**Kick-off: long-range survey aircraft**

A young survey company wants to map pipelines and forest from places without a runway. It needs an unmanned fixed-wing aircraft that takes off and lands vertically. The first machines must be with its field crews next season, and after that it will take 50 a year.

**The job**
- Take-off mass 60 kg at most. With 10 kg of payload it should stay up for 10 hours.
- The payload bay must also bear 20 kg, for heavy sensors on short flights. Payloads bolt down with M5 screws on a grid of 140 mm across by 100 mm along.
- Survey at about 90 km/h, and run home at 100 km/h.
- At least 4 minutes of hover in each flight, for take-off, landing and one missed approach.
- A built-in day camera with 30x zoom, a thermal camera and a rangefinder, steadied, from 10° above the horizon to straight down, turning without end. The buyer has chosen the zoom camera: 46 x 48 mm, 70 mm long.

**In the field**
- Span no more than 5.5 m.
- Two people unload it from a van and put it together without tools. No packed piece is longer than 2.5 m.
- The van carries petrol and a small charger, nothing more.
- Air from 0 to 40 °C, showers, dust and rough grass.
- It must stand 3 g in gusts and on landing.
- If the main electrical supply fails in cruise, control and radio must last another 5 minutes.

**Money**
Aim at a build cost of 40,000 euros without cameras. Tooling has to pay for itself within the first 50 aircraft, so we can't wait for, or pay for, large production tools. Processes and suppliers are open.

# The design

x runs to port, y aft from the nose, z up from the feet. Sizes are in mm.

**1. Energy: petrol for distance, batteries for hover**
At 60 kg the weight is 589 N. With an assumed lift-to-drag ratio of 12, cruise at 25 m/s takes 589 / 12 x 25 = 1.2 kW of thrust power, or 12 kWh in 10 hours. The lift packs hold 1.24 kWh in 7 kg, so batteries alone would weigh about 70 kg. A petrol engine therefore flies the aircraft, and batteries only lift it.

**2. Four fixed lift rotors and a pusher**
Two tilting rotors would save two motors. But each would carry 294 N, and the motor and rotor I can buy peak at 225 N.
- Four 864 mm rotors carry 147 N each in hover, at 3,300 rpm and 6.5 N m. The motors give 7 N m continuously and 10 at peak. Peak thrust is 4 x 225 / 589 = 1.5 times the weight.
- Hover draws 245 A at 44 V, 10.8 kW. With 80% of the charge used, that lasts 5.5 minutes.
- Peak current is 470 / 4 = 118 A a motor, so the controllers are rated at 120 A and the fuses at 125 A.

The pusher is a bought 100 cc, 6 kW twin. It leaves the nose free for the camera.

**3. A wing that is slow enough and still packs**
The wing has about 1.56 m² over a 4.94 m span. At 90 km/h and 60 kg it needs a lift coefficient of 589 / (383 x 1.56) = 1.0. A 4 m span with the same mean chord would need 1.2, too near the stall.

Twin booms 1,580 apart carry rotors and tail past the pusher. This spacing leaves about 40 between the pusher's tips and the rear rotors' discs. The fins lean in by 28°, which shortens the tailplane to about 1,200. The rotors hang under the booms, so their wash leaves freely and the controllers' fins stand in the inflow.

**4. Tube joints that hold 3 g**
Each half wing slides on a 35 mm 7075 tube. A grooved pin locks it behind a sprung slider, which a button on top releases.
- With lift shared by area, the moment at the centre ribs is 270 N m per g. An aircraft must bear 1.5 times its 3 g load without breaking. At 4.5 g that is 1,215 N m / 2,720 mm³ = 447 MPa in the 35 x 4 centre joiner. The tube yields at 460; with a wall of 2.5 it would reach 1,215 N m / 1,940 mm³ = 626 MPa.
- Between the joiners the 40 x 1.5 inner spar works alone: 765 N m / 1,680 mm³ = 455 MPa at 4.5 g. With a wall of 1.2 it would reach 765 N m / 1,380 mm³ = 554 MPa.
- The boom is a 50 x 1.2 tube. Peak thrust 596 ahead of its front bolt gives 134 N m, or 74 MPa on the section through the bolt holes. Bonded inserts keep the bolts from crushing it.

**5. Skins and ribs without costly tools**
Carbon laminate would be lighter. It costs hours of hand work on every shell, and the price aim and next season's date decided against it in this model. The missed endurance now reopens that choice. Shells and skins are PC sheet, vacuum-formed over cheap half moulds. Frames and most ribs are laser-cut plywood, which needs no tool. Fittings with double curves are printed in PA12. The price is mass.

The wing's skins are 1 mm thick. Away from the servo openings, spruce stringers keep the flat bays to about 55 wide, so that 25 K of warming doesn't buckle them.

**6. Legs**
Two 7075-T6 bows are bent cold. Their inside radii are nine thicknesses, which stretches the outer fibre by 8 / (2 x 72 + 8) = 5.3%; sharper knees risk cracks.
- Front bow, 5 thick, 45% of a 3 g landing: 397 N x 194 / 233 mm³ = 330 MPa.
- Rear bow, 8 thick, 60%: 530 N x 193 / 597 mm³ = 171 MPa. It is stiffer because it keeps the pusher off the ground.

Keels take the feet's drag to the neighbouring frames.

**7. Fuel kept apart from batteries**
The tank holds 16 litres to the brim. It sits near the balance point, in a bay walled from belly to deck. Fore-and-aft looms cross it in sealed conduits, and the feed hose crosses the battery bay in another. Only the leads to the wing roots and the level probe enter the tank's bay. Behind the nose frame, each bay drains through the belly. A header tank traps air before it reaches the pump.

**8. Control surfaces and camera**
One servo type drives all eight surfaces. The largest needs about 0.3 x 473 Pa x 0.028 m² x 0.055 m = 0.2 N m at 100 km/h; the servo gives 2.

The camera ball turns on direct-drive motors, with a slip ring for endless pan. With about 1 kg at 50 mm radius, reaching 100°/s in 0.1 s takes 0.04 N m; tilt has 0.1 and pan 0.25.

**9. Wiring**
Power, signals and aerial leads cross each wing root in one blind-mate plug, so sliding the wing on connects it. Tail leads run through booms and fins. A backup battery feeds autopilot, radio, servos and engine through diodes.

**How the pieces are made**
- Vacuum-formed PC: fuselage shells, two hatches, wing and tail skins.
- Hollow PC profile, cut to length: control surfaces and fixed trailing edges.
- Printed PA12: nose cone, engine hatch, lids, pods, wing tips, tail fittings, gimbal shells.
- Laser-cut plywood: frames, floors, most ribs, webs.
- 7075: joiners, tube spars, spar caps, main booms, bows, keels; milled motor bridges.
- 6061: tail booms, boom ribs, plugs, latch housings, firewall.
- Pressed 3003 aluminium: cowl, because of the exhaust's heat.
- Rotomoulded HDPE: tank. Moulded EPDM: feet.
- Bought: motors, controllers, propellers, engine, servos, packs, electronics, cameras.

**Assembly and service**
1. Bond frames, floors, keels and firewall into a skeleton, with the tank inside; it stays there for good.
2. Set it into the belly, fit the legs and close the decks over it; then add packs, gimbal, avionics and engine.
3. Build the wing panels on their spars, with leads in place before the skins close. Bond the skins at 40 °C.
4. Slide the inner panels on. Join booms and tailplane, and bolt the booms under these panels; then fit the outer panels, and the propellers last.
5. For transport, press the latch buttons, undo two thumb screws at the tail and unplug the elevators' leads. The booms stay on the inner panels.
6. Packs, filler and fuses lie under lids or hatches with thumb screws. Pump, filter and engine come off from the cowl's side.

**Check against the brief**
- **Take-off at 60 kg:** met in thrust, 1.5 times the weight.
- **10 kg for 10 hours:** missed. My budget is 40 kg empty, but I estimate 46.5 kg with cables, which leaves 13.5 kg. Ten hours at an estimated 1.4 l/h need 14 litres, or 14 x 0.74 = 10.4 kg. With 10 kg of payload there is fuel for roughly 3.5 hours. The empty mass must fall to 60 - 10 - 10.4 = 39.6 kg, a little under my budget: skins and shells of carbon laminate (but not under the height radar, which it would blind) come first, against the price aim and the date. They save only about 2 kg, as an estimated 4.3 m² weighs 5.5 kg in PC and 3.3 in carbon 0.5 thick; a weighed parts list must find at least 4.9 more.
- **20 kg payload:** missed in flight, for the same reason. Even 40 kg empty would leave no fuel; an hour's flight needs 60 - 20 - 1 = 39 kg. So much load ahead of the wing also makes the aircraft nose-heavy; whether the elevators can trim that is to be calculated, then tested. The shelf is rated for 200 N at rest; 3 g is to be proof-loaded. The M5 grid is met.
- **90 and 100 km/h:** to be tested; the engine's 6 kW is ample for 589 / 12 x 27.8 = 1.4 kW of thrust power.
- **Hover:** 5.5 minutes by calculation, met with warm, fresh packs. Cold or aged ones must still give 4 / 5.5 = 73% of that; this is to be tested at 0 °C, and the packs heated if they fall short.
- **Camera:** 20° up to 100° down with endless pan, met looking ahead. Belly and legs hide part of the view to the sides and astern. Is that acceptable, if the aircraft turns to look there? There is no roll axis, so steadiness is to be tested. The chosen zoom camera is drawn in the ball at its 46 x 48 x 70, and fits.
- **Span:** 4.94 m, met.
- **Packing:** met without tools, but only just: an inner panel with its boom is 2.2 m long, and 2.47 m with a rotor blade pointing forward. Even whole, the aircraft would be 46.5 / 2 = 23 kg for each of two people.
- **Petrol and a small charger:** met if the petrol is premixed with two-stroke oil; packs charge in place or lift out.
- **3 g:** tubes and, in a level landing, bows stay below yield. At 1.5 times that load the centre joiner still does so by 3%, and the inner spar by only 1%. The front bow doesn't: at 330 x 1.5 = 495 MPa it bends for good, so it must be thicker unless a calculation with its bolt holes and an uneven landing shows that it won't break. Bonds, ribs and latches are to be proof-loaded.
- **Weather and rough grass:** to be tested. I estimate that the flat skins buckle at 2.8 MPa, and 25 K of warming since bonding causes 2.5. In full sun at 40 °C they may ripple. While they are PC, they are bonded at 40 °C, and so buckle only at 40 + 25 x 2.8 / 2.5 = 68 °C; how hot the sun makes them, and the pull on the bonds at 0 °C, are to be tested.
- **Supply failure:** an estimated 10 minutes on the backup battery, to be tested.
- **Cost:** not costed. A priced parts list must be held against the 40,000 euros, and tool quotes must show whether 50 aircraft repay the tooling. Formed sheet, laser-cut plywood, printed fittings and bought drives serve it; carbon skins and shells will raise it.
- **50 a year, first ones next season:** to be confirmed. The forming moulds are up to 1.5 m long, but simple; profiles, cowl, tank and feet need small tools. Carbon skins and shells put next season's date at risk.

One hazard stays open: an upright pusher blade clears the ground by only 32. The starter-generator must park it level for take-off and landing, and the engine starts and stops above 3 m. If parking fails, the blade can strike the grass; longer rear legs or a second lock on the shaft must settle that before release.

The model that follows doesn't have the carbon skins and shells or the other savings yet. Until the front bow and the pusher's hazard are settled, and bonds, ribs and latches have borne their proof loads, I can't release it for any flight, and until it is lighter I can't release it for your surveys.

design.py (build123d, millimetres) builds the pieces and their assembly, and ends with product, the parts list, where each made piece names the folder of its shop programs. Part 1 of 6:

FILE: design.py
"""Hybrid lift-plus-cruise VTOL survey drone, 4.94 m span. x runs to the port wing, y aft from the nose, z up from the feet."""

import math
from collections import defaultdict
from contextlib import contextmanager
from functools import cache
from typing import NamedTuple

from build123d import *


SPAN, LENGTH = 4940, 2560
BOND = 0.15  # glue line
SEAM = 0.3  # gap between neighbouring shells
RIM = 0.09  # half the glue line where two shells butt
PLY, THIN_PLY = 6, 4
PILOT, METAL_PILOT, SMALL_PILOT = 2.3, 2.4, 1.7  # for 2.9 and 2.2 tapping screws
CLEAR = {2.5: 2.9, 3: 3.4, 4: 4.5, 5: 5.5, 6: 6.6, 8: 8.5}
PITCH = {2.5: 0.45, 3: 0.5, 4: 0.7, 5: 0.8, 6: 1, 8: 1.25}
UP, DOWN, AFT, FORWARD, OUT, IN = (0, 0, 1), (0, 0, -1), (0, 1, 0), (0, -1, 0), (1, 0, 0), (-1, 0, 0)
FLIP = Rot(180, 0, 0)

# ---- Fuselage
WATERLINE, BELLY_Z = 420, 228
HULL = [  # y, half width, keel, crown, widest line
    (0, 8, 426, 442, 434), (30, 39, 402, 455, 429), (90, 73, 362, 471, WATERLINE), (200, 111, 308, 488, WATERLINE),
    (370, 143, 252, 498, WATERLINE), (550, 157, BELLY_Z, 505, WATERLINE), (800, 166, BELLY_Z, 517, WATERLINE),
    (1100, 169, BELLY_Z, 530, WATERLINE), (1400, 157, BELLY_Z, 524, WATERLINE), (1570, 131, BELLY_Z, 506, WATERLINE),
    (1720, 102, 237, 487, WATERLINE), (1885, 67, 270, 462, WATERLINE)]
BELLY_FLAT = 0.36  # share of the width that is flat
HULL_WALL, CONE_WALL, COWL_WALL = 1.2, 3, 1
CONE_Y, HATCH_Y, DECK_Y, FIREWALL_Y, COWL_Y = 90, 370, 850, 1720, 1885  # seams
DECK_END, HATCH_LUG = 1557, (108, 11, 20)  # the engine hatch starts here; x of its front screws, how far behind, and the lap of their lugs
CONE_LIP, PITOT_D = 12, 6
FRONT_LEG_Y, REAR_LEG_Y = 588, 1538
FRONT_SPAR_FRAME_Y, REAR_SPAR_FRAME_Y = 990, 1410  # frames, floors and shelves
FRAME_WEB, HOOP_WEB, SILL_WIDTH, SILL_START = 27, 16, 20, 106
SILL_Z = WATERLINE - PLY / 2
SHELF_Z = SILL_Z + PLY
SHELF_TOP = SHELF_Z + THIN_PLY
TRAY_Z, FLOOR_Z = 285, 250
TAB, PAYLOAD_TABS, TANK_TABS, TRAY_TABS = 26, (-62, 62), (-22, 22), (-22, 22)
PAYLOAD_HALF, TANK_FLOOR_HALF, BEARER_X = 100, 74, 56
PAYLOAD_GRID = (140, 100, 2, 4)  # pitch in x and y, counts
TEE_NUT = (6.5, 15, 1.2)  # barrel, flange and its thickness
BULKHEAD_T, BULKHEAD_LAP, BULKHEAD_ROOF = 0.5, 8, 408  # with the wing frames they wall the tank off from batteries and electrics, from belly to deck
WINDOW_FOOT = TRAY_Z + 16  # of the frames' windows
LANE_HOLE, LOOM_HOLE, BULKHEAD_GROMMET_D, SENSOR_HOLE = (122, 444), (96, 474), 26, 5  # x, z where leads pass the wing frames; d of two holes that are potted round their leads
LOOM_CONDUIT, FUEL_CONDUIT, FUEL_WAY, CONDUIT_OUT = (25, 1), (10, 1), (52, 262), 3  # d, wall; x, z of the feed hose; how far a conduit stands out of its walls
SHELVES = {"avionics": (150, 340), "power": (824, 984)}
SHELF_INSET, SHELF_SCREW_Y = 6, {"avionics": (164, 326), "power": (836,)}  # every screw lies under a hatch
SHELF_WAIST = 14  # behind its screws the power shelf stands this far in, which leaves the sills to the hatch hoop's feet
ENGINE_SHELF_T, ENGINE_SHELF_Y, ENGINE_SHELF_BOLTS = 1.5, 1545, (1562, 1628, 1694)
STRUT_T, STRUT_FOOT, FOLD_R = 2, (20, 272), 2  # x, z of the bolts in the strut's foot
SHELF_UNITS = {
    "avionics": {"Airspeed sensor": (0, 172), "Autopilot": (0, 284), "Radio": (-58, 272), "Satellite receiver": (56, 276)},
    "power": {"Servo regulator": (86, 866), "Backup battery": (-80, 860), "Power module": (-108, 932), "Fuse block": (0, 956)},
    "engine": {"Engine control unit": (28, 1622), "Generator regulator": (-46, 1622)}}
FIREWALL_UNITS, UNIT_SCREWS = {"Fuel filter": (-65, 390), "Fuel pump": (65, 384)}, [(0, -16), (0, 16)]  # x, z under the cowl
UNIT_LUG, LUG_SCREWS = (21, 42, 3), [(16, -16), (16, 16)]  # pump and filter have a lug on their outer side: reach, length, thickness
RADAR_AT, VENT_AT = (0, 1450, BELLY_Z + HULL_WALL + 0.1), (1390, 240)  # the vent's y and z in the starboard bilge
DRAIN_Y, LIMBER_D = (550, 960, 1020, 1370, 1495, 1576), 12  # every bay drains and breathes overboard
CLIP, CLIP_REACH, CLIP_Y = (22, 1.2, 10), 19, (430, 545, 675, 800, 1470)  # bore, wall, width; screw to bore
CENTRE_RIB_X, CENTRE_RIB_TAB = 70, (470, 494)
FIREWALL_T, SILL_TENON = 2, 10
HATCH_BLOCK, HATCH_SLOPE, REAR_SLOPE = (20, 22, 12), 2.75, -7.8
CONE_SCREW_Y, SEALING_WASHER, WASHER_SQUEEZE = 112, (4, 11, 2), 0.45
ARMING_PORT = (-36, 872, 20)  # x, y, d
HATCH_SEAL, SEAL_SQUEEZE = 4, 1.1
HATCH_PEGS, PEG_LEAN = {"nose": (245,), "bay": (485, 610, 735)}, 17
HATCH_PEG, PEG_PAD = (4, 12, 9), (4, 8, 18)  # thickness, width and distance from the wall; foot, height and length
LIDS = {  # half width, from y, to y, corner radius, port screws
    "nose": (54, 156, 330, 53, [(0, 165), (0, 321)]),
    "power": (55, 894, 978, 12, [(46, 936), (46, 966)]),
    "tank": (62, 1096, 1372, 12, [(42, 1105), (53, 1260), (42, 1363)]),
    "battery": (92, 1422, 1525, 12, [(82, 1433), (82, 1514)])}
LEDGE, LEDGE_BOSS = (6, 8, 2.5), (11, 9)  # width under the lid and under the shell, thickness; d and depth of a boss
LID_RIBS = (2, 8, (1458, 1490))  # thickness, depth and y, under the wide battery lid
COWL_LUG_Z, COWL_SCREW_AFT, COWL_PLAY = (276, 335, 438, 466), 13, 0.35  # each cowl half has two lugs a side; what is flat stands this far off the curved shell
COWL_LUG, COWL_LUG_LEAN, COWL_RIVETS = (1.5, 10, 23.5, 18), 10, (9.5, 18.5)  # thickness, width, foot, flange; the rivets from its corner
COWL_LINK, COWL_LINK_AT, COWL_LINK_BEND = (1, 10, 10, 7.5, 5), (1772, 412), 20  # thickness, width, lower and upper screw from its crease, ends; y, z of the lower screw
RIVET_HOLE, CLINCH = 3.1, {3: (4.2, 6.3, 1.5), 6: (8.7, 11, 4)}  # self-clinching nuts: shank, body, height

# ---- Wing and tail
FLAP, HEEL, TRAILING_EDGE = 55, 8, 0.8  # chord behind the hinge line; half thickness there and at the edge
CAMBER = 0.025  # section
DROOP = math.degrees(math.atan(4 * CAMBER))
SKIN, SKIN_END = 1, 6  # the skins end this far ahead of the hinge line
REAR_SPAR_AT = 10  # its aft face, ahead of the hinge line
WING_Z, STUB_X, DIHEDRAL = 527, 230, 1.8
BOOM_X, BOOM_Z, BOOM_RIB_T = 790, 478, 10
TAIL_Z, TAIL_HALF, FIN_CANT, CORNER_R, CORNER_RUN, FIN_STUB = 838, 540, 28, 50, 15, 40
CORNER_TANGENT = CORNER_R * math.tan(math.radians(90 - FIN_CANT) / 2)
FIN_REACH = (TAIL_Z - BOOM_Z) / math.cos(math.radians(FIN_CANT)) - CORNER_TANGENT - CORNER_RUN  # from the corner to the boom's axis


class Panel(NamedTuple):
    """A straight-tapered lifting surface. Each pair holds at its two ends."""
    x: tuple
    nose: tuple
    hinge: tuple
    thick: tuple
    camber: float = 0
    heel: tuple = (HEEL, HEEL)


INNER = Panel((STUB_X, BOOM_X - BOOM_RIB_T / 2 - 0.1), (990, 1077), (1403, 1403), (0.15, 0.15), CAMBER)
OUTER = Panel((0, 1510), (1079, 1328), (1403, 1471), (0.15, 0.15), CAMBER)
TAILPLANE = Panel((-TAIL_HALF, TAIL_HALF), (2380, 2380), (LENGTH - FLAP, LENGTH - FLAP), (0.135, 0.135))
FIN = Panel((0, round(FIN_REACH) - FIN_STUB), (2373, 2268), (2502, 2467), (0.135, 0.1))
WINGLET = Panel((0, 164), (1362, 1505), (1483, 1541), (0.115, 0.1), 0, (6.5, 4.2))
VENTRAL = Panel((0, 124), (2262, 2370), (2405, 2495), (0.075, 0.065), 0, (5, 3.6))
ELBOW_X, ELBOW_R, WINGLET_RISE = 1573, 45, 68
SPIGOT, SPIGOT_WALL = 12, 1.2
ROOT_FLARE = [  # x, then how far the root fairing grows forward, aft and down
    (STUB_X - 0.4, 0, 0, 0), (206, 4, 2, 1), (183, 10, 8, 5), (161, 17, 18, 15), (140, 26, 34, 31), (118, 37, 58, 49), (94, 52, 90, 62),
    (64, 72, 128, 69), (28, 95, 166, 72), (-15, 120, 200, 74)]
ROOT_DRAFT, ROOT_EDGE, ROOT_BLEND = 0.05, 2.6, 6

JOINER_Y, JOINER_Z = 1190, 538  # spars, ribs and joints
JOINER_D, JOINER_WALLS, JOINER_REACH, JOINER_LEAD = 35, (4, 2), 250, 1.2
SLEEVE_D, SLEEVE_WALL = 40, 1.5
SPAR_BUSH = (JOINER_D + 0.2, 24, 0.2)  # bore, length, lead-in
SPAR_AT, SPAR_CAP, ROOT_WEB_T, WEB_TAB = 0.42, (2, 20, 8, 300), 8, 32  # share of the skin's chord; thickness, width at root and tip, start of the taper
STRINGER_T = 3  # under the flat bottom skins they stand so close that the skin bears 25 K of warming without buckling
STRINGERS = {  # panel, depth, length, and the place of each: top (1) or bottom skin, share of its chord, start
    "inner": (INNER, 12, 520, [(1, part, 240) for part in (0.25, 0.57, 0.82)]),
    "inner bottom": (INNER, 8, 506, [(-1, part, 254) for part in (0.14, 0.255, 0.37, 0.49, 0.61, 0.73, 0.85)]),
    "outer": (OUTER, 8, 972, [(1, 0.77, 8), *((side, part, 8) for side in (1, -1) for part in (0.155, 0.6))]),
    "root": (OUTER, 8, 700, [(-1, part, 30) for part in (0.73, 0.855)]),
    "tip": (OUTER, 6, 260, [(-1, 0.72, start) for start in (852, 1222)])}
NOSE_DOWEL, RIB_TAB, SKIN_GAP = 7, 6, 0.2  # the glue line under a skin, which curves over what is flat
CABLE_WAY = 0.53  # the share of the chord at which the leads pass the outer ribs
WING_COVERS = {"front": (0.16, 320, 104, 44), "rear": (0.7, 312, 120, 36)}  # share of the skin's chord, x, length, width
COVER_FRAME, WING_COVER_SCREW = (7, 6, 3), 4  # width under the cover and under the skin, thickness; screws from the edge
TAIL_SPAR_D, TAIL_SPAR_Y, TAIL_SPAR_OUT, TAIL_SCREW_X = 12, 2410, 26, 554
FIN_SPAR = (TAIL_SPAR_D, 1, (2405, 0), (2352, 0))
FIN_SPAR_OUT = (20, 34)
ROOT_RIB_T, JOINER_RIB_T, PIN_FLANGE = 4, 5, (17, 2)  # the root ribs stand back by the flange of their latch pins: across flats, thickness
RIB_RIM, WINDOW_R = 4, 4  # what a window leaves of a metal rib, and its corners
ROOT_WINDOWS = {"inner": ((1004, 1056), (1060, 1110), (1114, 1164), (1324, 1382)), "outer": ((1094, 1164), (1234, 1282), (1360, 1383))}  # from y to y
BOOM_RIB_WEB, BOOM_RIB_RIM, BOOM_RIB_POCKETS = 2, 3, ((1086, 1112), (1124, 1166), (1214, 1274), (1286, 1370))
INNER_RIBS = (STUB_X + PIN_FLANGE[1], 500, INNER.x[1] - PLY)
SPAR_SPAN = (7, 1494)  # caps and nose dowel run between the outer root rib and the wing tip's spigot
OUTER_RIBS = (PIN_FLANGE[1], JOINER_REACH - JOINER_RIB_T - 5, 480, 715, 960, 1280, 1488)
TAIL_RIBS, FIN_RIBS = (150, 518), (22, 296)
STUB_RIB_X = ROOT_FLARE[0][0] - PLY
ROOT_PLUG, TIP_PLUG, PLUG_FLAT = (1248, 534, 36), (1346, 531.5, 14), 1.2  # y, z, d; a flat clocks each half
LEAD_BUSH = (20, 21.9, 8)  # bore, d, length
BOOM_LEAD = (1250, 768, 22, 35)  # y, x of the hole in the skin, d, lean of the hole in the boom
LOOM_WAY = (9, 22)  # z and d of the hole for the boom's leads in the inner middle rib

PIN_Y, PIN_Z, PIN_D, PIN_GROOVE, PIN_TIP, PIN_THREAD = 1300, 534, 10, 6.6, 13, (8, 18)
PIN_FLOAT, GROOVE_SPARE = 1, 0.6  # the pin's holes are slots that point at the joiner; the groove's play on each side of the slider
LATCH = (40, 13, 18, 14)  # width, above and below the pin, depth
LATCH_SCREW_Y, LATCH_COUNTERSINK, LATCH_TRAVEL, SLIDER_PLAY, SLIDER_HOLE = 15, 6.8, 2.5, 0.2, 11.4
SLIDER = (18, 10, 6, 4)  # width, above and below the pin, thickness
SLIDER_TAIL, BUTTON = (8, 19.5), (12, 15.5, 28.5)  # width and reach; the stem's width, foot and top above the pin
SPRING = (4, 0.5, 8, 13, 10)  # outer d, wire, active coils, free and fitted length

HINGE_WIRE, HINGE_BORE, BRACKET, PEG, HINGE_GAP = 2, 2.3, 16, 6, 1
PROFILE_WALL, BRACKET_ROOM = 0.9, (1.2, 4, 42)  # wall, from and to behind the hinge line
AILERON, ELEVATOR = 470, TAIL_HALF - 1.5 * BRACKET - 2 * HINGE_GAP
RUDDER_BRACKETS = (10, 310)
RUDDER = RUDDER_BRACKETS[1] - RUDDER_BRACKETS[0] - BRACKET - 2 * HINGE_GAP
AILERON_BRACKETS = [OUTER.x[1] - BRACKET / 2 - k * (AILERON + BRACKET + 2 * HINGE_GAP) for k in (2, 1, 0)]  # along the hinge line
AILERON_SERVOS, ELEVATOR_SERVO, RUDDER_SERVO = (766, 1167), 230, 160
SERVO_AHEAD, HORN = 45, 20
SERVO = (8, 41, -72, -36, 15)  # case from x to x, y to y, thickness, about the horn's place on the hinge line
SERVO_LUG = (14, 2, 7)  # x, thickness, reach
SERVO_BAY = (-9, 45, -83, -20)
SERVO_LEAD = (31, 10, 4.5)  # x, width and roof of the slot for the lead and its 8 x 3 plug
COVER_TOP, COVER_FACE, BLISTER = -6.5, -13, -27
COVER_SCREWS = [(15, -24), (41, -24), (22, -78), (41, -78)]
EYE_WIDTH, EYE_PLAY, LINK_PIN, HORN_T = 4, 0.2, 3, 4
ARM_X = EYE_WIDTH / 2 + EYE_PLAY
LIGHT_X, LIGHT = 1542, (10, 38)

# ---- Booms and lift drives
BOOM_D, TAIL_BOOM_D, BOOM_WALL = 50, 40, 1.2
ROTOR_Y = (522, 1820)
BOOM_BOLTS, SADDLE_WASHER, BOOM_INSERT = (1118, 1376), (16, 2), (28, 1.6, 10)  # d, thickness
KEEL_Z = BOOM_Z + BOOM_D / 2 + SADDLE_WASHER[1]
SADDLE_Y = (1096, 1394)
ANTENNA_Y, ANTENNA_STUD, GNSS_AT = 1222, 6.5, (1280, 36)
PLUG_TONGUE, PLUG_LAP, PLUG_COLLAR, PLUG_SPIGOT, PLUG_BORE = 68, 100, 106, 45, 30  # mounts
PLUG_SCREWS, PLUG_DOWELS, DOWEL = [(x, y) for x in (-19, 19) for y in (76, 93)], [(-19, 84.5), (19, 84.5)], (3, 10, 6.5)  # d, length, depth in the plug
CROSS_SCREW_Y, CROSS_SCREW_DIP, CONE_SCREW = 118, 35, 2252  # they clock plugs and tail cones on their tubes
BRIDGE_T, BRIDGE_RIB, BRIDGE_WAYS = 4, (7, 13, 16), (27, 64)  # rib from x to x, top; y of the holes for air and for the motor's leads
POD_SCREWS = [(x, y) for x in (-30, 30) for y in (-66, 66)]
ESC, ESC_FINS, ESC_SCREWS = (40, 80, 12), (10, 1.5, 14), [(x, y) for x in (-10, 10) for y in (-46, 46)]  # fins: count, thickness, height
POD_VENTS = ((31, 41), 5, 50)  # x, width and length of the slots over the motor
MOTOR_D, MOTOR_H, MOTOR_BOSS, MOTOR_PCD = 116, 42, 8, 50
ROTOR_D, ROTOR_HUB, ROTOR_PCD, PILOT_D = 864, (48, 16), 30, 10  # 34 inch
PUSHER_D, PUSHER_HUB, PUSHER_PCD = 711, (54, 24), 34  # 28 inch
CLAMP_T = 3
SPINNER_D, SPINNER_LENGTH, SPINNER_SEAT = 84, 72, 10
POD_WALL = 1.2
POD_MIDDLE = [(-70, 53, 34, 35, 0.68), (0, 65, 38, 38, 0.8), (66, 53, 36, 36, 0.7), (104, 36, 31, 31, 0.58)]  # y, half width, up, down, fullness below
FRONT_POD = [(-163, 5, 4, 4, 0.55), (-152, 17, 13, 13, 0.55), (-120, 35, 24, 25, 0.58), *POD_MIDDLE, (136, 27.5, 27.5, 27.5, 0.55)]
REAR_POD = [(-149, 27.5, 27.5, 27.5, 0.55), (-110, 36, 31, 31, 0.58), *POD_MIDDLE, (149, 22.5, 22.5, 22.5, 0.55)]
TAIL_CONE = (2240, 2335, 2380, 2528, 22.5)  # front, end of the boom, start of the taper, tip, radius

# ---- Legs
# The knees are bent cold, across the grain, and are as round as hard 7075 needs
LEGS = {"front": (5, 45, 54), "rear": (8, 72, 40)}  # thickness, bend radius, half the flat. The rear bow keeps the pusher off the ground
LEG_ANGLE, LEG_WIDTH, LEG_TIP, LEG_RAKE = 54, 56, 24, 36
# Each bow is bolted to two blocks, one on each side of its frame. They lie between two keels, which take the feet's drag to the next frames
LEG_BOLT_X, LEG_BOLT_Y, LEG_BLOCK, LEG_BLOCK_TAP = 20, 18, (80, 12, 15), 12
KEEL_T, KEEL_DEPTH, KEEL_TENON, KEEL_SHOULDER = 4, 20.5, 10, 2
KEEL_X, KEEL_FOOT = (LEG_BLOCK[0] + KEEL_T) / 2, BELLY_Z + HULL_WALL + BOND
KEEL_TENONS = {"nose": 262, "wing": 238, "firewall": 247}  # z of the foot of each
FOOT_D, FOOT_LENGTH, FOOT_SOCKET = 22, 46, 3
LEG_TOP = BELLY_Z - 0.1

# ---- Engine, fuel and supply
CRANK_Z, MOUNT_SQUARE, MOUNT, MOUNT_STUD, MOUNT_FLATS = 388, 80, (25, 20), 10, 22
CYLINDER_AT, CYLINDER_D, CYLINDER_END, HUB_AT = 118, 80, 108, 268  # behind the firewall
EXHAUST_X, EXHAUST_D, EXHAUST_Z = 66, 18, 200
THROTTLE_AT, CRANKCASE_D, COWL_GAP = 58, 76, 8
TANK, TANK_R, TANK_WALL, TANK_HEAD, FILLER = (240, 396, 196), 45, 3, (1236, 40), (1318, 20)  # 16 litres to the brim; y and d of its two holes
CHOCK_X, CHOCK_REACH, CHOCK_PLAY = 30, 24, 0.5  # two chocks cup each end of the tank
CLUNK, CLUNK_Y, SPIGOT_DEPTH = (22, 24, 14), 1066, 110  # the pick-up, on a limp hose that reaches both ends of the tank
HEADER, HEADER_Z, HEADER_FOOT, HEADER_SCREWS = (56, 110), 488, (24, 78, 3.5), [(0, -34), (0, 34)]  # 0.25 litres: d, length; on the rear wing frame
PACK, PACK_SOCKETS, PACK_LOOP = (55, 190, 78), (12, 28, 13, 10), (40, 20, 12, -16)  # on one end: x, z from the middle, d and height of the sockets; span, rise, width and z of the loop
PACK_PITCH, PACK_PLAY, RACK_RIM, RACK_ARM = {"front": 57, "rear": 79}, 0.5, 9, 20  # the front packs have a pad between them; the rear ones stand on end, a thumb apart
PACK_PAD = (PACK_PITCH["front"] - PACK[0], 180, 70)
STRAP, PACK_STRAP_Y, REAR_STRAP_Z, TANK_STRAP_Y = (25, 1), 55, 6, 78
BUS_BAR, BUS_Y, BUS_STUDS, BUS_SCREWS = (124, 18, 3), 914, (-40, -20, 0, 20, 40), (-56, 56)  # the minus bar
BOARD, BOARD_HOLES, BOARD_Y, BOARD_SPACER = (110, 62, 1.6), (102, 54), 860, 5
BOARD_PLUGS = {"packs": (-48, 11), "backup": (-48, -11), "engine": (44, 17), "payload": (44, 0), "avionics": (44, -17)}  # midway between plus and minus
PLUG_PITCH = {"packs": 3.96, "backup": 3.96, "engine": 2.5, "payload": 2.5, "avionics": 2.5}  # JST VH and XH

# ---- Gimbal
GIMBAL_Y, GIMBAL_Z, GIMBAL_TILT = 246, 253, 8
BALL_R, BALL_HALF, BALL_WALL, BALL_SIDE, BALL_SPLIT = 73, 50, 2, 4, 22
WINDOWS = {"zoom": (0, -22, 50), "thermal": (23, 25, 38), "range": (-23, 25, 38)}  # x, z, d
BALL_SCREWS = [(-39, -30), (39, -30), (0, 58)]
CAMERA_PLATE_T, GLASS_T = 2, 2
CHEEK_R, ARM, CHEEK_BOSS = 76, (52, 56), (5, 3)
CHEEK_SCREWS = [(40 * math.cos(math.radians(a)), 40 * math.sin(math.radians(a))) for a in (90, 210, 330)]
TILT_MOTOR, TILT_PCD = (40, 16), 20  # inside of the gimbal
IDLER, IDLER_PLAY = (20, 32, 7), 0.05  # 6804
CROWN_Z, CROWN_T = 76, 5
PAN_MOTOR, PAN_PCD, SLIP_RING_D = (60, 24), 40, 12.5
LINER_D, LINER_WALL, LINER_TOP, LINER_FLANGE = 159, 1.5, 90, (165, 192)
DAMPER, DAMPER_SQUARE, GIMBAL_PLATE_T = (12, 15), 78, 3


# ======================================================================== Lines and sections

def between(pair, share):
    return pair[0] + (pair[1] - pair[0]) * share


def stations(start, end, step):
    count = max(round(abs(end - start) / step), 3)
    return [between((start, end), k / count) for k in range(count + 1)]


def faired(rows, y):
    """The row at y, on smooth curves that pass through the given rows and never overshoot them."""
    k = max(0, min(sum(row[0] <= y for row in rows) - 1, len(rows) - 2))
    rates = [[(v - u) / (b[0] - a[0]) for u, v in zip(a, b)] for a, b in zip(rows, rows[1:])]
    slopes = [rates[0], *([2 * p * q / (p + q) if p * q > 0 else 0 for p, q in zip(a, b)] for a, b in zip(rates, rates[1:])), rates[-1]]
    h = rows[k + 1][0] - rows[k][0]
    t = (y - rows[k][0]) / h
    return [(1 + 2 * t) * (1 - t) ** 2 * a + t * (1 - t) ** 2 * h * p + t * t * (3 - 2 * t) * b + t * t * (t - 1) * h * q
            for a, b, p, q in zip(rows[k], rows[k + 1], slopes[k], slopes[k + 1])][1:]


def inside_row(rows, y, inset, ways):
    """The row at y of the surface that lies inset further in; ways says which way is inward for each size."""
    return [v + way * inset * math.hypot(1, (b - a) / 2) for v, a, b, way in zip(faired(rows, y), faired(rows, y - 1), faired(rows, y + 1), ways)]


def spline(points):
    return Edge.make_spline(points, parameters=[float(k) for k in range(len(points))])


def closed(*edges):
    """The face that these edges bound, with a straight line wherever one doesn't reach the next."""
    ring = []
    for edge, following in zip(edges, edges[1:] + edges[:1]):
        ring.append(edge)
        if (edge @ 1 - following @ 0).length > 1e-5:
            ring.append(Edge.make_line(edge @ 1, following @ 0))
    return Face(Wire(ring))


def lofted(sections, ruled=False):
    return Solid.make_loft([section.outer_wire() for section in sections], ruled)


def rod(d, start, end):
    start, end = Vector(start), Vector(end)
    return Solid.make_cylinder(d / 2, (end - start).length, Plane(start, z_dir=end - start))


def block(x, y, z):
    return Solid.make_box(x[1] - x[0], y[1] - y[0], z[1] - z[0], Plane((x[0], y[0], z[0])))


def facing(point, normal):
    return Location(Plane(point, z_dir=normal))


def point(place, x=0, y=0, z=0):
    return (place * Pos(x, y, z)).position


def way(place, direction):
    return point(place, *direction) - place.position


def square(side):
    return [(x * side / 2, y * side / 2) for x in (-1, 1) for y in (-1, 1)]


def circle_of(pcd, count, start=0):
    return [(pcd / 2 * math.cos(a), pcd / 2 * math.sin(a)) for a in (math.radians(start + 360 * k / count) for k in range(count))]


def mirrored(piece):
    with BuildPart() as part:
        mirror(piece, Plane.YZ)
    return part.part


def hull_row(y, inset=0):
    """Half width, keel, crown and widest line."""
    return inside_row(HULL, y, inset, (-1, 1, -1, 0))


def deck_poles(y, inset):
    w, _, crown, mid = hull_row(y, inset)
    h = crown - mid
    return [[(x * w, y, mid + z * h) for x, z in ((1, 0), (0.97, 0.64), (0.45, 1.28), (-0.45, 1.28), (-0.97, 0.64), (-1, 0))]]


def belly_poles(y, inset):
    w, keel, _, mid = hull_row(y, inset)
    depth, flat = mid - keel, BELLY_FLAT * w
    bilge = [(w, mid), (w - 0.035 * depth, mid - 0.62 * depth), (flat + 0.62 * (w - flat), keel), (flat, keel)]
    return [[(-x, y, z) for x, z in bilge], [(-flat, y, keel), (flat, y, keel)], [(x, y, z) for x, z in bilge[::-1]]]


def hull_edges(y, inset, half, back=False):
    """half: 1 above the widest line, -1 below it, 0 all round."""
    poles = (deck_poles(y, inset) if half >= 0 else []) + (belly_poles(y, inset) if half <= 0 else [])
    poles = [[(x, y, z + half * RIM * (z == rim)) for x, _, z in curve] for rim in [poles[0][0][2]] for curve in poles]
    return [Edge.make_bezier(*p) for p in ([p[::-1] for p in poles[::-1]] if back else poles)]


def hull_section(y, inset=0, half=0):
    return closed(*hull_edges(y, inset, half))


def shell_section(y, half):
    return closed(*hull_edges(y, 0, half), *hull_edges(y, HULL_WALL, half, back=True))


def hull_stations(start, end):
    """They stand closer at both ends, where a shell meets the next."""
    even = stations(start, end, min(36, (end - start) / 12))
    return [start, between(even[:2], 0.15), between(even[:2], 0.5), *even[1:-1], between(even[-2:], 0.5), between(even[-2:], 0.85), end]


@cache
def hull_body(start, end, inset=0, half=0):
    return lofted([hull_section(y, inset, half) for y in hull_stations(start, end)])


def hull_room(y, half, wall=HULL_WALL):
    """The inside of a shell, carried on past its rim with draft."""
    edges = hull_edges(y, wall, half)
    a, b = edges[-1] @ 1, edges[0] @ 0
    return closed(*edges, Edge.make_line(a + Vector(math.copysign(0.4, a.X), 0, -12 * half), b + Vector(math.copysign(0.4, b.X), 0, -12 * half)))


def on_hull(y, x=None, z=None, inset=0):
    """The place on the port side, its z axis pointing out: on the deck at that x, or on the flank at that z."""
    def point(y):
        edge = hull_edges(y, inset, 1 if x is not None or z > hull_row(y)[3] else -1)[-1]
        low, high = 0.0, 1.0 if x is None and z <= hull_row(y)[3] else 0.5
        for _ in range(24):
            u = (low + high) / 2
            low, high = (u, high) if ((edge @ u).X > x if x is not None else (edge @ u).Z < z) else (low, u)
        return edge @ u, edge % u
    here, across = point(y)
    return facing(here, (point(y + 1)[0] - point(y - 1)[0]).cross(across))


def aerofoil(chord, thick, camber, heel, side, inset, stop):
    """(y, z) along the upper (side 1) or lower surface, from the leading edge to stop ahead of the trailing edge. z = 0 runs from the nose to the hinge line."""
    box, count = chord - FLAP, 14

    def naca(y):
        s = y / chord
        return 5 * thick * chord * (0.2969 * s ** 0.5 - 0.126 * s - 0.3516 * s ** 2 + 0.2843 * s ** 3 - 0.1015 * s ** 4)

    def point(t):
        y = (chord - stop) * t * t
        if y > box:
            return Vector(y, -4 * camber * (y - box) + side * between((heel, TRAILING_EDGE), (y - box) / FLAP))
        half = naca(y) + (heel - naca(box)) * (y / box) ** 3
        return Vector(y + 0.06 * half * (1 - t) ** 2, 4 * camber * y * (1 - y / box) + side * half)  # with draft at the nose

    points = [(inset, 0)]
    for k in range(1, count + 1):
        here, way = point(k / count), (point(k / count) - point(k / count - 1e-4)).normalized()
        points.append((here.X + side * inset * way.Y, here.Y - side * inset * way.X) if k < count else (here.X, here.Y - side * inset / way.X))
    return points


def share(panel, x):
    return (x - panel.x[0]) / (panel.x[1] - panel.x[0])


def surface(panel, x, side, inset=0, stop=FLAP + SKIN_END):
    """Points along one surface of a panel at x."""
    ends = [[Vector(panel.x[k], panel.nose[k] + y, z) for y, z in
             aerofoil(panel.hinge[k] + FLAP - panel.nose[k], panel.thick[k], panel.camber, panel.heel[k], side, inset, stop)] for k in (0, 1)]
    return [between(pair, share(panel, x)) for pair in zip(*ends)]


def wing_section(panel, x, inset=0, stop=0):
    return closed(spline(surface(panel, x, 1, inset, stop)), spline(surface(panel, x, -1, inset, stop)[::-1]))


def skin_section(panel, x, side):
    outside, inside = ([nose + Vector(0, 0, side * RIM), *rest] for nose, *rest in (surface(panel, x, side, inset) for inset in (0, SKIN)))
    return closed(spline(outside), spline(inside[::-1]))


def surface_z(panel, x, y, side, inset=0):
    edge = spline(surface(panel, x, side, inset))
    low, high = 0.0, 1.0
    for _ in range(20):
        u = (low + high) / 2
        low, high = (u, high) if (edge @ u).Y < y else (low, u)
    return (edge @ u).Z


def hinge_line(panel, along=0):
    """The frame on a panel's hinge line, that far from x = 0: x along the line, y aft."""
    sweep = math.atan2(panel.hinge[1] - panel.hinge[0], panel.x[1] - panel.x[0])
    return Pos(0, between(panel.hinge, share(panel, 0)), 0) * Rot(0, 0, math.degrees(sweep)) * Pos(along, 0, 0)


def chord_y(panel, x, part):
    """That share of the way along the skin, from the nose."""
    return between((between(panel.nose, share(panel, x)), between(panel.hinge, share(panel, x)) - SKIN_END), part)


@cache
def ruling(panel, part, x, side=1):
    """The frame on the inside of a skin, at that share of its chord: x along the straight line in the skin, z out."""
    def spot(x, aft=0):
        y = chord_y(panel, x, part) + aft
        return Vector(x, y, surface_z(panel, x, y, side, SKIN))
    root, tip, third = spot(panel.x[0]), spot(panel.x[1]), between(panel.x, 1 / 3)
    return Location(Plane(between((root, tip), share(panel, x)), tip - root, (tip - root).cross(spot(third, 1) - spot(third, -1)) * side))


def nose_dowel_at(panel, x):
    return Vector(x, chord_y(panel, x, 0) + SKIN + NOSE_DOWEL / 2 + SKIN_GAP, CAMBER * NOSE_DOWEL)


def spar_point(panel, spar, x):
    return between((Vector(panel.x[0], *spar[2]), Vector(panel.x[1], *spar[3])), share(panel, x))


def root_section(k, inset=0):
    """Section k of the wing root fairing: the wing's own section, grown towards the fuselage."""
    def outline(k):
        x, forward, aft, down = ROOT_FLARE[k]
        chord, draft, sides = INNER.hinge[0] + FLAP - INNER.nose[0], ROOT_DRAFT * (ROOT_FLARE[0][0] - x), []
        for side in (1, -1):
            sides.append([])
            for y, z in aerofoil(chord, INNER.thick[0], CAMBER, HEEL, side, 0, ROOT_EDGE):
                s = y / (chord - ROOT_EDGE)
                grow = draft * min(1, 4 * s ** 0.5) + (ROOT_EDGE - 1.1) * s ** 12 + (side < 0) * down * math.sin(0.88 * math.pi * s ** 0.52)
                sides[-1].append(Vector(x, INNER.nose[0] + y - forward * (1 - s) ** 5 + aft * s ** 6, WING_Z + z + side * grow - 0.22 * forward * (1 - s) ** 9 - 0.17 * aft * s ** 6))
        upper, lower = sides
        return [*upper, (upper[-1] + lower[-1]) / 2 + Vector(0, 0.4 * (upper[-1] - lower[-1]).length, 0), *lower[:0:-1]]

    ring, before, after = outline(k), outline(max(k - 1, 0)), outline(min(k + 1, len(ROOT_FLARE) - 1))
    moved = []
    for i, here in enumerate(ring):
        way = (here - ring[i - 1]).normalized() + (ring[(i + 1) % len(ring)] - here).normalized()
        normal, step = Vector(0, -way.Z, way.Y).normalized(), after[i] - before[i]
        moved.append(here - normal * inset * math.hypot(1, step.dot(normal) / step.X))
    edge = len(ring) // 2
    return closed(spline(moved[:edge]), Edge.make_three_point_arc(*moved[edge - 1:edge + 2]), spline(moved[edge + 1:] + moved[:1]))


@cache
def root_body(inset=0):
    return lofted([root_section(k, inset) for k in range(len(ROOT_FLARE))])


def pod_section(rows, y, half, inset=0):
    """Half a motor pod; its room reaches 1 past the rim."""
    w, up, down, full = inside_row(rows, y, inset, (-1, -1, -1, 0))
    h, k = (up, 0.57) if half > 0 else (-down, full)
    rim = -half * bool(inset)
    quarter = [(w, rim), (w, k * h), (k * w, h), (0, h)]
    return closed(Edge.make_bezier(*[(x, y, z) for x, z in quarter]), Edge.make_bezier(*[(-x, y, z) for x, z in quarter[::-1]]))


# ---- Frames of the wing and tail, port side
INNER_AT = Pos(0, 0, WING_Z)
OUTER_AT = Pos(BOOM_X + BOOM_RIB_T / 2 + 1.5, 0, WING_Z) * Rot(0, -DIHEDRAL, 0)
OUTER_ROOT_X = BOOM_X + BOOM_RIB_T / 2 + 0.1
TAIL_AT = Pos(0, 0, TAIL_Z)
FIN_AT = Pos(BOOM_X, 0, BOOM_Z) * Rot(0, 90 - FIN_CANT, 0) * Pos(-FIN_REACH, 0, 0)  # x runs down the fin
VENTRAL_AT = Pos(BOOM_X, 0, BOOM_Z) * Rot(0, 90, 0)
CORNER_X = BOOM_X - (TAIL_Z - BOOM_Z) * math.tan(math.radians(FIN_CANT)) - CORNER_TANGENT


def round_bend(x, radius, angle):
    """The frame that far round a bend which starts at x; a positive radius bends up."""
    return Pos(x, 0, radius) * Rot(0, -math.copysign(angle, radius), 0) * Pos(0, 0, -radius)


WINGLET_AT = round_bend(ELBOW_X, ELBOW_R, WINGLET_RISE)  # in the outer panel's frame


def latch_at(x):
    """The latch's frame on a rib's inboard face: x forward, y down, z outboard."""
    return Location(Plane.YZ.offset(x)) * Pos(PIN_Y, PIN_Z) * Rot(0, 0, 180)


def knee_at(station):
    """Where a leg's straight run starts, in the middle of the strip: x along the run."""
    t, r, half = LEGS[station]
    return Pos(half, 0, -t - r) * Rot(0, LEG_ANGLE, 0) * Pos(0, 0, r + t / 2)


def leg_run(station):
    """From the knee to the middle of the foot."""
    return (LEG_TOP + knee_at(station).position.Z - FOOT_D / 2) / math.sin(math.radians(LEG_ANGLE))


# ======================================================================== Fuselage shells

def bottom_shell(start, end, d, holes):
    with BuildPart() as part:
        loft([shell_section(y, -1) for y in hull_stations(start, end)])
        with BuildSketch(Plane.XY.offset(BELLY_Z - 5)):
            with Locations(holes):
                Circle(d / 2)
        extrude(amount=WATERLINE - BELLY_Z - 40, mode=Mode.SUBTRACT)
    return part.part


LEG_HOLES = [(x * LEG_BOLT_X, y * LEG_BOLT_Y) for x, y in square(2)]


def make_chin():
    """Butts against the belly on the nose frame, so that it fits the router"""
    return bottom_shell(CONE_Y + SEAM, HATCH_Y - RIM, LINER_D + 2 * SEAM, [(0, GIMBAL_Y)])


BELLY_HOLES = [*((x, leg + y) for leg in (FRONT_LEG_Y, REAR_LEG_Y) for x, y in LEG_HOLES), *((0, y) for y in DRAIN_Y)]


def vent_at():
    """Inside the starboard bilge, its z axis pointing in."""
    seat = Plane(on_hull(VENT_AT[0], z=VENT_AT[1], inset=HULL_WALL + 2 * BOND))
    return facing((-seat.origin.X, seat.origin.Y, seat.origin.Z), (seat.z_dir.X, -seat.z_dir.Y, -seat.z_dir.Z))


def make_belly():
    """Sealed inside and out, and in its holes, with two-pack paint that bears petrol."""
    shell = bottom_shell(HATCH_Y + RIM, FIREWALL_Y, CLEAR[6], BELLY_HOLES)
    with BuildPart() as part:
        add(shell)
        with Locations(vent_at()):
            Cylinder(CLEAR[6] / 2, 8, mode=Mode.SUBTRACT)
    return part.part


def under_hatch(y):
    return on_hull(y, x=0) * Pos(0, 0, -HULL_WALL - BOND)


HATCH_SCREW = PLY / 2 + HATCH_BLOCK[1] / 2  # from the middle of a frame
HATCHES = {"nose": (CONE_Y, HATCH_Y, (CONE_SCREW_Y, HATCH_Y - HATCH_SCREW)), "bay": (HATCH_Y, DECK_Y, (HATCH_Y + HATCH_SCREW, DECK_Y - HATCH_SCREW))}


@cache
def hatch(start, end, screws):
    holes = [on_hull(y, x=0) for y in screws]
    with BuildPart() as part:
        loft([shell_section(y, 1) for y in hull_stations(start + SEAM, end - SEAM)])
        with Locations(holes):
            Cylinder(CLEAR[4] / 2, 10, mode=Mode.SUBTRACT)
    return part.part


def make_nose_hatch():
    shell, opening = hatch(*HATCHES["nose"]), lid_prism("nose")
    with BuildPart() as part:
        add(shell)
        add(opening, mode=Mode.SUBTRACT)
    return part.part


def make_bay_hatch():
    return hatch(*HATCHES["bay"])


def hatch_seal(start, end, open_ahead):
    """Foam strip inside a hatch's rim, as it is before sills and frames squeeze it."""
    start, end = start - SEAL_SQUEEZE, end + SEAL_SQUEEZE
    wall, room = hull_body(start, end, HULL_WALL, 1), hull_body(start - 1, end + 1, HULL_WALL + HATCH_SEAL, 1)
    foot, first = SHELF_Z - SEAL_SQUEEZE, start + (-2 if open_ahead else HATCH_SEAL)
    with BuildPart() as part:
        add(wall)
        split(bisect_by=Plane.XY.offset(foot))
        add(room, mode=Mode.SUBTRACT)
        add(block((-200, 200), (first, end - HATCH_SEAL), (foot + HATCH_SEAL, 600)), mode=Mode.SUBTRACT)
    return part.part


def make_nose_seal():
    return hatch_seal(SILL_START + 2, HATCH_Y - PLY / 2, True)


def make_bay_seal():
    return hatch_seal(HATCH_Y + PLY / 2, DECK_Y - PLY / 2, False)


def hatch_peg_at(y):
    """On the sill, under the hatch's wall: x outward."""
    foot, height, _ = PEG_PAD
    wall = on_hull(y, z=SHELF_Z + foot + height / 2, inset=HULL_WALL + BOND)
    out = way(wall, UP)
    return Location(Plane((wall.position.X, wall.position.Y, SHELF_Z), (out.X, out.Y, 0), UP))


def hatch_peg_slots():
    return [hatch_peg_at(y) * Pos(-HATCH_PEG[2], 0, -SHELF_Z) for places in HATCH_PEGS.values() for y in places]


def make_hatch_peg():
    """Bonded inside a hatch, over the seal. It enters the sill, so that the hatch's edge can't spread, and is flat, so that it doesn't wedge the wood apart."""
    (t, width, reach), (foot, height, length) = HATCH_PEG, PEG_PAD
    lean, back = height / 2 * math.tan(math.radians(PEG_LEAN)), -reach - t / 2 - 2
    with BuildPart() as part:
        with Locations((-reach, 0, foot)):
            Box(t, width, foot + PLY + 2, align=(Align.CENTER, Align.CENTER, Align.MAX))
        chamfer(part.edges().group_by(Axis.Z)[0], 1)
        with BuildSketch(Plane.XZ):
            with BuildLine():
                Polyline((-lean - BOND, foot + height), (back / 2, foot + height), (back, foot + height / 2), (back, foot), (lean - BOND, foot))
                ThreePointArc((lean - BOND, foot), (0, foot + height / 2), (-lean - BOND, foot + height))
            make_face()
        extrude(amount=length / 2, both=True)
    return part.part


def with_wing_root(hull, inset=0):
    """The wing root, blended into the fuselage's back."""
    with BuildPart() as part:
        add(hull)
        add(root_body(inset))
        ends = (ROOT_FLARE[-1][0] + 1, ROOT_FLARE[0][0] - 1)
        fillet([e for e in part.edges(Select.NEW) if ends[0] < (e @ 0.5).X < ends[1]], ROOT_BLEND + inset)
    return part.part


@cache
def deck_room(overrun=2):
    """What lies inside the two centre decks."""
    return with_wing_root(lofted([hull_room(y, 1) for y in hull_stations(DECK_Y - overrun, FIREWALL_Y + overrun)]), HULL_WALL)


def deck_holes(side):
    """Place and diameter of each hole in the port (1) or starboard deck, drawn on the port side."""
    button = (Pos(STUB_RIB_X - SLIDER[3] / 2, PIN_Y, WING_Z + surface_z(INNER, STUB_X, PIN_Y, 1)), BUTTON[0] + 1.5)
    return [button] if side > 0 else [button, (arming_port(), ARMING_PORT[2])]


def arming_port():
    return on_hull(ARMING_PORT[1], x=-ARMING_PORT[0])


@cache
def port_back():
    """The fuselage's back, with the port wing root blended into it."""
    outside, room = with_wing_root(hull_body(DECK_Y, FIREWALL_Y, 0, 1)), deck_room()
    with BuildPart() as part:
        add(outside)
        add(room, mode=Mode.SUBTRACT)
    return part.part


def lid_outline(name, grow=0):
    half, start, end, radius, _ = LIDS[name]
    outline = Face.make_rect(2 * (half + grow), end - start + 2 * grow)
    return outline.fillet_2d(radius + grow, outline.vertices()).moved(Pos(0, (start + end) / 2))


def lid_prism(name, grow=0):
    """The opening for a lid, from just under the shell upward."""
    return Solid.extrude(lid_outline(name, grow).moved(Pos(0, 0, WATERLINE + (20 if name == "nose" else 82))), (0, 0, 100))


DECK_LIDS = ("power", "tank", "battery")


@cache
def deck():
    back, openings = port_back(), [lid_prism(name) for name in DECK_LIDS]
    with BuildPart() as part:
        add(back)
        add([*openings, block((-200, RIM), (DECK_Y - 1, FIREWALL_Y + 1), (400, 600)), block((0, 300), (DECK_END, FIREWALL_Y + 1), (400, 600))], mode=Mode.SUBTRACT)
    return part.part


def drilled_deck(side):
    shell, holes = deck(), deck_holes(side)
    with BuildPart() as part:
        add(shell)
        add([rod(d, (0, 0, -4.5), (0, 0, 4.5)).moved(place) for place, d in holes], mode=Mode.SUBTRACT)
    return part.part


def make_port_deck():
    return drilled_deck(1)


def make_starboard_deck():
    return mirrored(drilled_deck(-1))


@cache
def lid_screws(name):
    """The seats of a lid's screws, on the port side or in the middle."""
    if name == "nose":
        return [on_hull(y, x=x) for x, y in LIDS[name][4]]
    return [facing(*root_body().find_intersection_points(Axis((x, y, 600), DOWN))[0]) for x, y in LIDS[name][4]]


def lid_ribs():
    (t, depth, places), room = LID_RIBS, deck_room()
    with BuildPart() as part:
        add([block((0, LIDS["battery"][0] - LEDGE[0] - 2), (y - t / 2, y + t / 2), (WATERLINE + 82, 600)) for y in places])
        add(room.moved(Pos(0, 0, HULL_WALL / 2)), mode=Mode.INTERSECT)
        add(room.moved(Pos(0, 0, -depth)), mode=Mode.SUBTRACT)
    return part.solids()


def lid(name, ribs=()):
    """Flush with the shell. The foam tape between it and its ledge isn't drawn"""
    shell, outline, seats = hatch(*HATCHES[name]) if name == "nose" else port_back(), lid_prism(name, -SEAM), lid_screws(name)
    with BuildPart() as part:
        add(outline)
        if name != "nose":
            split(bisect_by=Plane.YZ)
        add(shell, mode=Mode.INTERSECT)
        for rib in ribs:
            add(rib)
        add([rod(CLEAR[4], (0, 0, -5), (0, 0, 5)).moved(seat) for seat in seats], mode=Mode.SUBTRACT)
        if name != "nose":
            mirror(about=Plane.YZ)
    return part.part


def ledge(name):
    """Bonded under the rim of an opening; it carries the lid and the inserts for its screws."""
    (inner, outer, t), (d, depth), seats = LEDGE, LEDGE_BOSS, lid_screws(name)
    room = hull_body(*HATCHES[name][:2], HULL_WALL, 1) if name == "nose" else deck_room()
    inward = Vector(0, 0.5 if name == "power" else 0, -1).normalized()
    with BuildPart() as under:
        add(lid_prism(name, outer + 6).moved(Pos(0, 0, -2)))
        split(bisect_by=Plane.YZ.offset(-5 if name != "nose" else -100))
        add(room, mode=Mode.INTERSECT)
    with BuildPart() as part:
        add(lid_prism(name, outer))
        add([lid_prism(name, -inner), under.part.moved(Pos(inward * (BOND + t)))], mode=Mode.SUBTRACT)
        add([rod(d, (0, 0, -HULL_WALL - depth), (0, 0, 1)).moved(seat) for seat in seats])
        if name != "nose":
            split(bisect_by=Plane.YZ)
        add(under.part.moved(Pos(inward * BOND)), mode=Mode.INTERSECT)
        add([rod(5, (0, 0, -2 * depth), (0, 0, 1)).moved(seat) for seat in seats], mode=Mode.SUBTRACT)  # M4 inserts
        if name != "nose":
            mirror(about=Plane.YZ)
    return part.part


def make_nose_lid():
    return lid("nose")


def make_nose_ledge():
    return ledge("nose")


def make_power_lid():
    """Over the lift fuses and the minus bar."""
    return lid("power")


def make_power_ledge():
    return ledge("power")


def make_tank_lid():
    """Over the filler, the tank's stopper and both its straps."""
    return lid("tank")


def make_tank_ledge():
    return ledge("tank")


def make_battery_lid():
    """Both rear packs lift straight out here by their loops, and their sockets lie just under it."""
    return lid("battery", lid_ribs())


def make_battery_ledge():
    return ledge("battery")


def engine_hatch_screws():
    """The seat of the port front screw, and that of the rear one."""
    lean = (HULL_WALL + BOND) * math.sin(math.radians(REAR_SLOPE))
    return on_hull(DECK_END + HATCH_LUG[1], x=HATCH_LUG[0]), on_hull(FIREWALL_Y - FIREWALL_T - HATCH_BLOCK[1] / 2 - lean - BOND, x=0)


def make_engine_hatch():
    back, screws = port_back(), engine_hatch_screws()
    with BuildPart() as part:
        add(back)
        split(bisect_by=Plane.XZ.offset(-DECK_END - SEAM), keep=Keep.BOTTOM)
        split(bisect_by=Plane.YZ)
        with Locations(screws[0]):
            Cylinder(CLEAR[4] / 2, 10, mode=Mode.SUBTRACT)
        mirror(about=Plane.YZ)
        with Locations(screws[1]):
            Cylinder(CLEAR[4] / 2, 10, mode=Mode.SUBTRACT)
    return part.part

@cache
def make_port_hatch_lug():
    """Bonded under the deck's rear edge; it takes a front screw of the engine hatch."""
    (_, behind, lap), (width, _, height), seat = HATCH_LUG, HATCH_BLOCK, Plane(engine_hatch_screws()[0])
    aft = Vector(0, 1, 0) - seat.z_dir * seat.z_dir.Y
    inside = hull_body(DECK_END - lap - 10, DECK_END + 3 * behind, HULL_WALL + BOND, 1)
    with BuildPart() as part:
        add(block((-behind - lap, width / 2), (-width / 2, width / 2), (-height, 1)).moved(Location(Plane(seat.origin, aft, seat.z_dir))))
        add(inside, mode=Mode.INTERSECT)
        with Locations(Location(seat)):  # M4 insert
            Hole(2.5, 2 * height)
    return part.part


def make_starboard_hatch_lug():
    return mirrored(make_port_hatch_lug())


def make_nose_cone():
    outside = lofted([hull_section(y) for y in (0, 4, 10, 18, 28, 40, 52, 65, 78, CONE_Y)])
    lip = hull_body(CONE_Y - 4, CONE_SCREW_Y + 10, HULL_WALL + BOND)
    room = lofted([hull_section(y, CONE_WALL) for y in stations(16, CONE_SCREW_Y + 12, 10)])
    seat = under_hatch(CONE_SCREW_Y)
    boss = block((-10, 10), (-34, 9), (-11, 5)).moved(Pos(seat.position) * Rot(math.degrees(math.asin(-Plane(seat).z_dir.Y)), 0, 0))
    with BuildPart() as part:
        add(lip)
        add(block((-100, 100), (CONE_Y + CONE_LIP, 200), (300, 500)).cut(boss), mode=Mode.SUBTRACT)
        add(outside)
        add(room.cut(boss), mode=Mode.SUBTRACT)
        with Locations(seat):  # M4 insert
            Cylinder(2.5, 26, mode=Mode.SUBTRACT)
        add(rod(PITOT_D + 0.2, (0, -1, HULL[0][4]), (0, 20, HULL[0][4])), mode=Mode.SUBTRACT)
    return part.part


def cowl_lug_at(z):
    """On the firewall, under the head of a port cowl screw: y inward, z aft."""
    seat = Plane(on_hull(FIREWALL_Y + COWL_SCREW_AFT, z=z))
    return Location(Plane((seat.origin.X, FIREWALL_Y, seat.origin.Z), Vector(AFT).cross(seat.z_dir), AFT))


def cowl_link_at():
    """Under the head of its lower screw, on the port side: y up the shell, z out."""
    seat = Plane(on_hull(COWL_LINK_AT[0], z=COWL_LINK_AT[1]))
    return Location(Plane(seat.origin, Vector(UP).cross(seat.z_dir), seat.z_dir))


def cowl_nuts():
    """In the middle of the sheet of each port lug and link, z pointing out."""
    lug, link = cowl_lug_sheet(), cowl_link_sheet()
    return [cowl_lug_at(z) * sheet_hole(lug, lug.holes[-1]) * FLIP for z in COWL_LUG_Z] + [cowl_link_at() * sheet_hole(link, hole) for hole in link.holes]


@cache
def cowl_screws():
    """Their seats, on the port side."""
    outside = hull_body(FIREWALL_Y + SEAM, COWL_Y)
    axes = [Axis(point(nut, 0, 0, 10), way(nut, DOWN)) for nut in cowl_nuts()]
    return [facing(outside.find_intersection_points(axis)[0][0] - axis.direction * 0.05, -axis.direction) for axis in axes]


@cache
def cowl():
    """Open behind, where the cooling air leaves. Pressed aluminium, which bears the exhaust's heat"""
    outside, room = hull_body(FIREWALL_Y + SEAM, COWL_Y), hull_body(FIREWALL_Y - 2, COWL_Y + 2, COWL_WALL)
    y, r, screws = FIREWALL_Y + CYLINDER_AT, CYLINDER_D / 2 + COWL_GAP, cowl_screws()
    with BuildPart() as part:
        add(outside)
        add(room, mode=Mode.SUBTRACT)
        with BuildSketch(Plane.YZ) as opening:
            with Locations((y - r, CRANK_Z)):
                Rectangle(3 * r, 2 * r, align=(Align.MIN, Align.CENTER))
            low, high = opening.vertices().group_by(Axis.X)[0].sort_by(Axis.Y)
            fillet(low, r - COWL_GAP)
            fillet(high, CRANK_Z + r - WATERLINE - 1)
        extrude(amount=CYLINDER_END + 20, both=True, mode=Mode.SUBTRACT)
        with BuildSketch(Plane.XY.offset(EXHAUST_Z)):
            with Locations([(side * (EXHAUST_X + EXHAUST_D), y) for side in (1, -1)]):
                SlotCenterToCenter(2 * EXHAUST_D, EXHAUST_D + 2 * COWL_GAP)
        extrude(amount=CRANK_Z - EXHAUST_Z, mode=Mode.SUBTRACT)
        for screw in screws:
            hole = rod(CLEAR[3], (0, 0, -4), (0, 0, 4)).moved(screw)
            add([hole, hole.mirror(Plane.YZ)], mode=Mode.SUBTRACT)
    return part.part


def cowl_half(half):
    whole = cowl()
    with BuildPart() as part:
        add(whole)
        split(bisect_by=Plane.XY.offset(WATERLINE + half * SEAM), keep=Keep.TOP if half > 0 else Keep.BOTTOM)
    return part.part


def make_upper_cowl():
    return cowl_half(1)


def make_lower_cowl():
    return cowl_half(-1)


@cache
def cowl_lug_sheet():
    (t, width, foot, flange), lean = COWL_LUG, math.radians(COWL_LUG_LEAN)
    deep, up = COWL_WALL + COWL_PLAY + t / 2, Vector(math.sin(lean), math.cos(lean))
    nut = Vector(deep * up.Y, COWL_SCREW_AFT - deep * up.X)
    corner = nut - up * (nut.Y - t / 2) / up.Y
    path = [corner + Vector(foot, 0), corner, corner + up * flange]
    holes = [*((RIVET_HOLE, 0, corner.X + y, t / 2) for y in COWL_RIVETS), (CLINCH[3][0], 0, nut.X, nut.Y)]
    return Folded(t, [(p.X, p.Y) for p in path[::-1]], [(width / 2, 0), (width / 2, 2 * foot)], holes)


def make_cowl_lug():
    """Riveted to the firewall. It carries the nut of one cowl screw."""
    return folded(cowl_lug_sheet())


def cowl_link_sheet():
    (t, width, lower, upper, end), bend = COWL_LINK, math.radians(COWL_LINK_BEND)
    level = -COWL_WALL - COWL_PLAY - t / 2
    beyond = lambda reach: (lower + reach * math.cos(bend), level - reach * math.sin(bend))
    return Folded(t, [(-end, level), (lower, level), beyond(upper + end)], [(width / 2, -2 * end), (width / 2, lower + upper + 2 * end)],
                  [(CLINCH[3][0], 0, 0, level), (CLINCH[3][0], 0, *beyond(upper))])


def make_cowl_link():
    """Laps the seam between the cowl's halves, just ahead of the cylinders, and is screwed to both."""
    return folded(cowl_link_sheet())


def hatch_block(slope, rebate=0):
    width, length, height = HATCH_BLOCK
    rise = length / 2 * math.tan(math.radians(slope))
    with BuildPart() as part:
        with BuildSketch(Plane.YZ):
            Polygon((-length / 2, -height), (length / 2, -height), (length / 2, rise), (-length / 2, -rise), align=None)
            if rebate:
                with Locations((-length / 2, -rise), (length / 2, rise)):
                    Rectangle(2 * (rebate - SEAL_SQUEEZE), 2 * rebate, mode=Mode.SUBTRACT)
        extrude(amount=width / 2, both=True)
        with Locations(Rot(slope, 0, 0)):  # M4 insert
            Hole(2.5)
    return part.part


def make_hatch_block():
    """It has a rebate for the hatch's seal at each end."""
    return hatch_block(HATCH_SLOPE, HATCH_SEAL + 0.2)


def make_rear_hatch_block():
    return hatch_block(REAR_SLOPE)


# ======================================================================== Fuselage frames, floors and shelves

def flat(face, plane):
    """A section, laid down on XY."""
    face = face.moved(plane.location.inverse() * Pos())
    face = face.moved(Pos(0, 0, -face.center().Z))
    return face if face.normal_at().Z > 0 else -face


def frame_outline(y, inset, thickness=PLY):
    """What fits inside the shells over a frame's whole thickness."""
    narrow = min((y - thickness / 2, y + thickness / 2), key=lambda at: hull_row(at)[0])
    return flat(hull_section(narrow, inset), Plane.XZ)


def wall_outline(y):
    """The same for a wing frame, which follows the decks up into the wing root fairing and out into its stubs."""
    narrow, inset = y + math.copysign(PLY / 2, y - JOINER_Y), HULL_WALL + BOND
    hull, root = frame_outline(y, inset), flat(root_body(inset).intersect(Face.make_rect(2000, 2000, Plane.XZ.offset(-narrow))).face(), Plane.XZ)
    with BuildSketch() as sketch:
        add(root)
        split(bisect_by=Plane.YZ)
        mirror(about=Plane.YZ)
        add(hull)
        fillet(sketch.vertices().filter_by_position(Axis.Y, WATERLINE + 10, 600).sort_by(Axis.Y)[:2], ROOT_BLEND + inset)
    back, bilge = sketch.edges().filter_by_position(Axis.Y, WATERLINE, 600), hull.edges().filter_by_position(Axis.Y, 0, WATERLINE)
    return flat(Face(Wire([*bilge, *back])), Plane.XY)


def sill_edge(y):
    return hull_row(y, HULL_WALL + BOND + 0.1)[0]


def frame(y, floor=None, roof=None, mortises=(), top=None, bottom=None, web=FRAME_WEB, bond=BOND, holes=(), outline=None):
    """A ring frame. floor, roof: where its window ends; top, bottom: where the frame itself ends."""
    outline, window = outline or frame_outline(y, HULL_WALL + bond), frame_outline(y, web)
    notch = min(sill_edge(y - PLY / 2), sill_edge(y + PLY / 2)) - SILL_WIDTH - 0.05
    with BuildPart() as part:
        with BuildSketch():
            add(outline)
            with BuildSketch(mode=Mode.SUBTRACT):
                add(window)
                with Locations((0, floor or 0)):
                    Rectangle(400, (roof or 600) - (floor or 0), align=(Align.CENTER, Align.MIN), mode=Mode.INTERSECT)
            with Locations((0, bottom or 0)):
                Rectangle(2 * STUB_X, (top or 600) - (bottom or 0), align=(Align.CENTER, Align.MIN), mode=Mode.INTERSECT)
            if not (top or bottom):
                with Locations((notch + 20, WATERLINE), (-notch - 20, WATERLINE)):
                    Rectangle(40, PLY + 0.2, mode=Mode.SUBTRACT)
            for x, z, width, height in mortises:
                with Locations((x, z + height / 2)):
                    Rectangle(width + 0.3, height + 0.3, mode=Mode.SUBTRACT)
            for x, z, d in holes:
                with Locations((x, z)):
                    Circle(d / 2, mode=Mode.SUBTRACT)
        extrude(amount=PLY)
    return part.part


def tab_slots(places, z):
    return [(x, z, TAB, THIN_PLY) for x in places]


def keel_slots(z=KEEL_FOOT - 1, height=KEEL_DEPTH + 1):
    """Where the keels pass under a leg's frame, or for their tenons."""
    return [(x, z, KEEL_T, height) for x in (-KEEL_X, KEEL_X)]


def both_sides(x, z, d):
    return [(x, z, d), (-x, z, d)]


FUEL_HOLE = (*FUEL_WAY, FUEL_CONDUIT[0] + 2 * BOND)
RIB_SLOTS = [(x, CENTRE_RIB_TAB[0], PLY, CENTRE_RIB_TAB[1] - CENTRE_RIB_TAB[0]) for x in (-CENTRE_RIB_X, CENTRE_RIB_X)]


def make_nose_frame():
    return frame(HATCH_Y, WINDOW_FOOT, mortises=tab_slots(TRAY_TABS, TRAY_Z) + keel_slots(KEEL_TENONS["nose"], KEEL_TENON))


def make_front_leg_frame():
    return frame(FRONT_LEG_Y, WINDOW_FOOT, mortises=tab_slots(TRAY_TABS, TRAY_Z) + tab_slots(PAYLOAD_TABS, FLOOR_Z) + keel_slots(), top=SILL_Z)
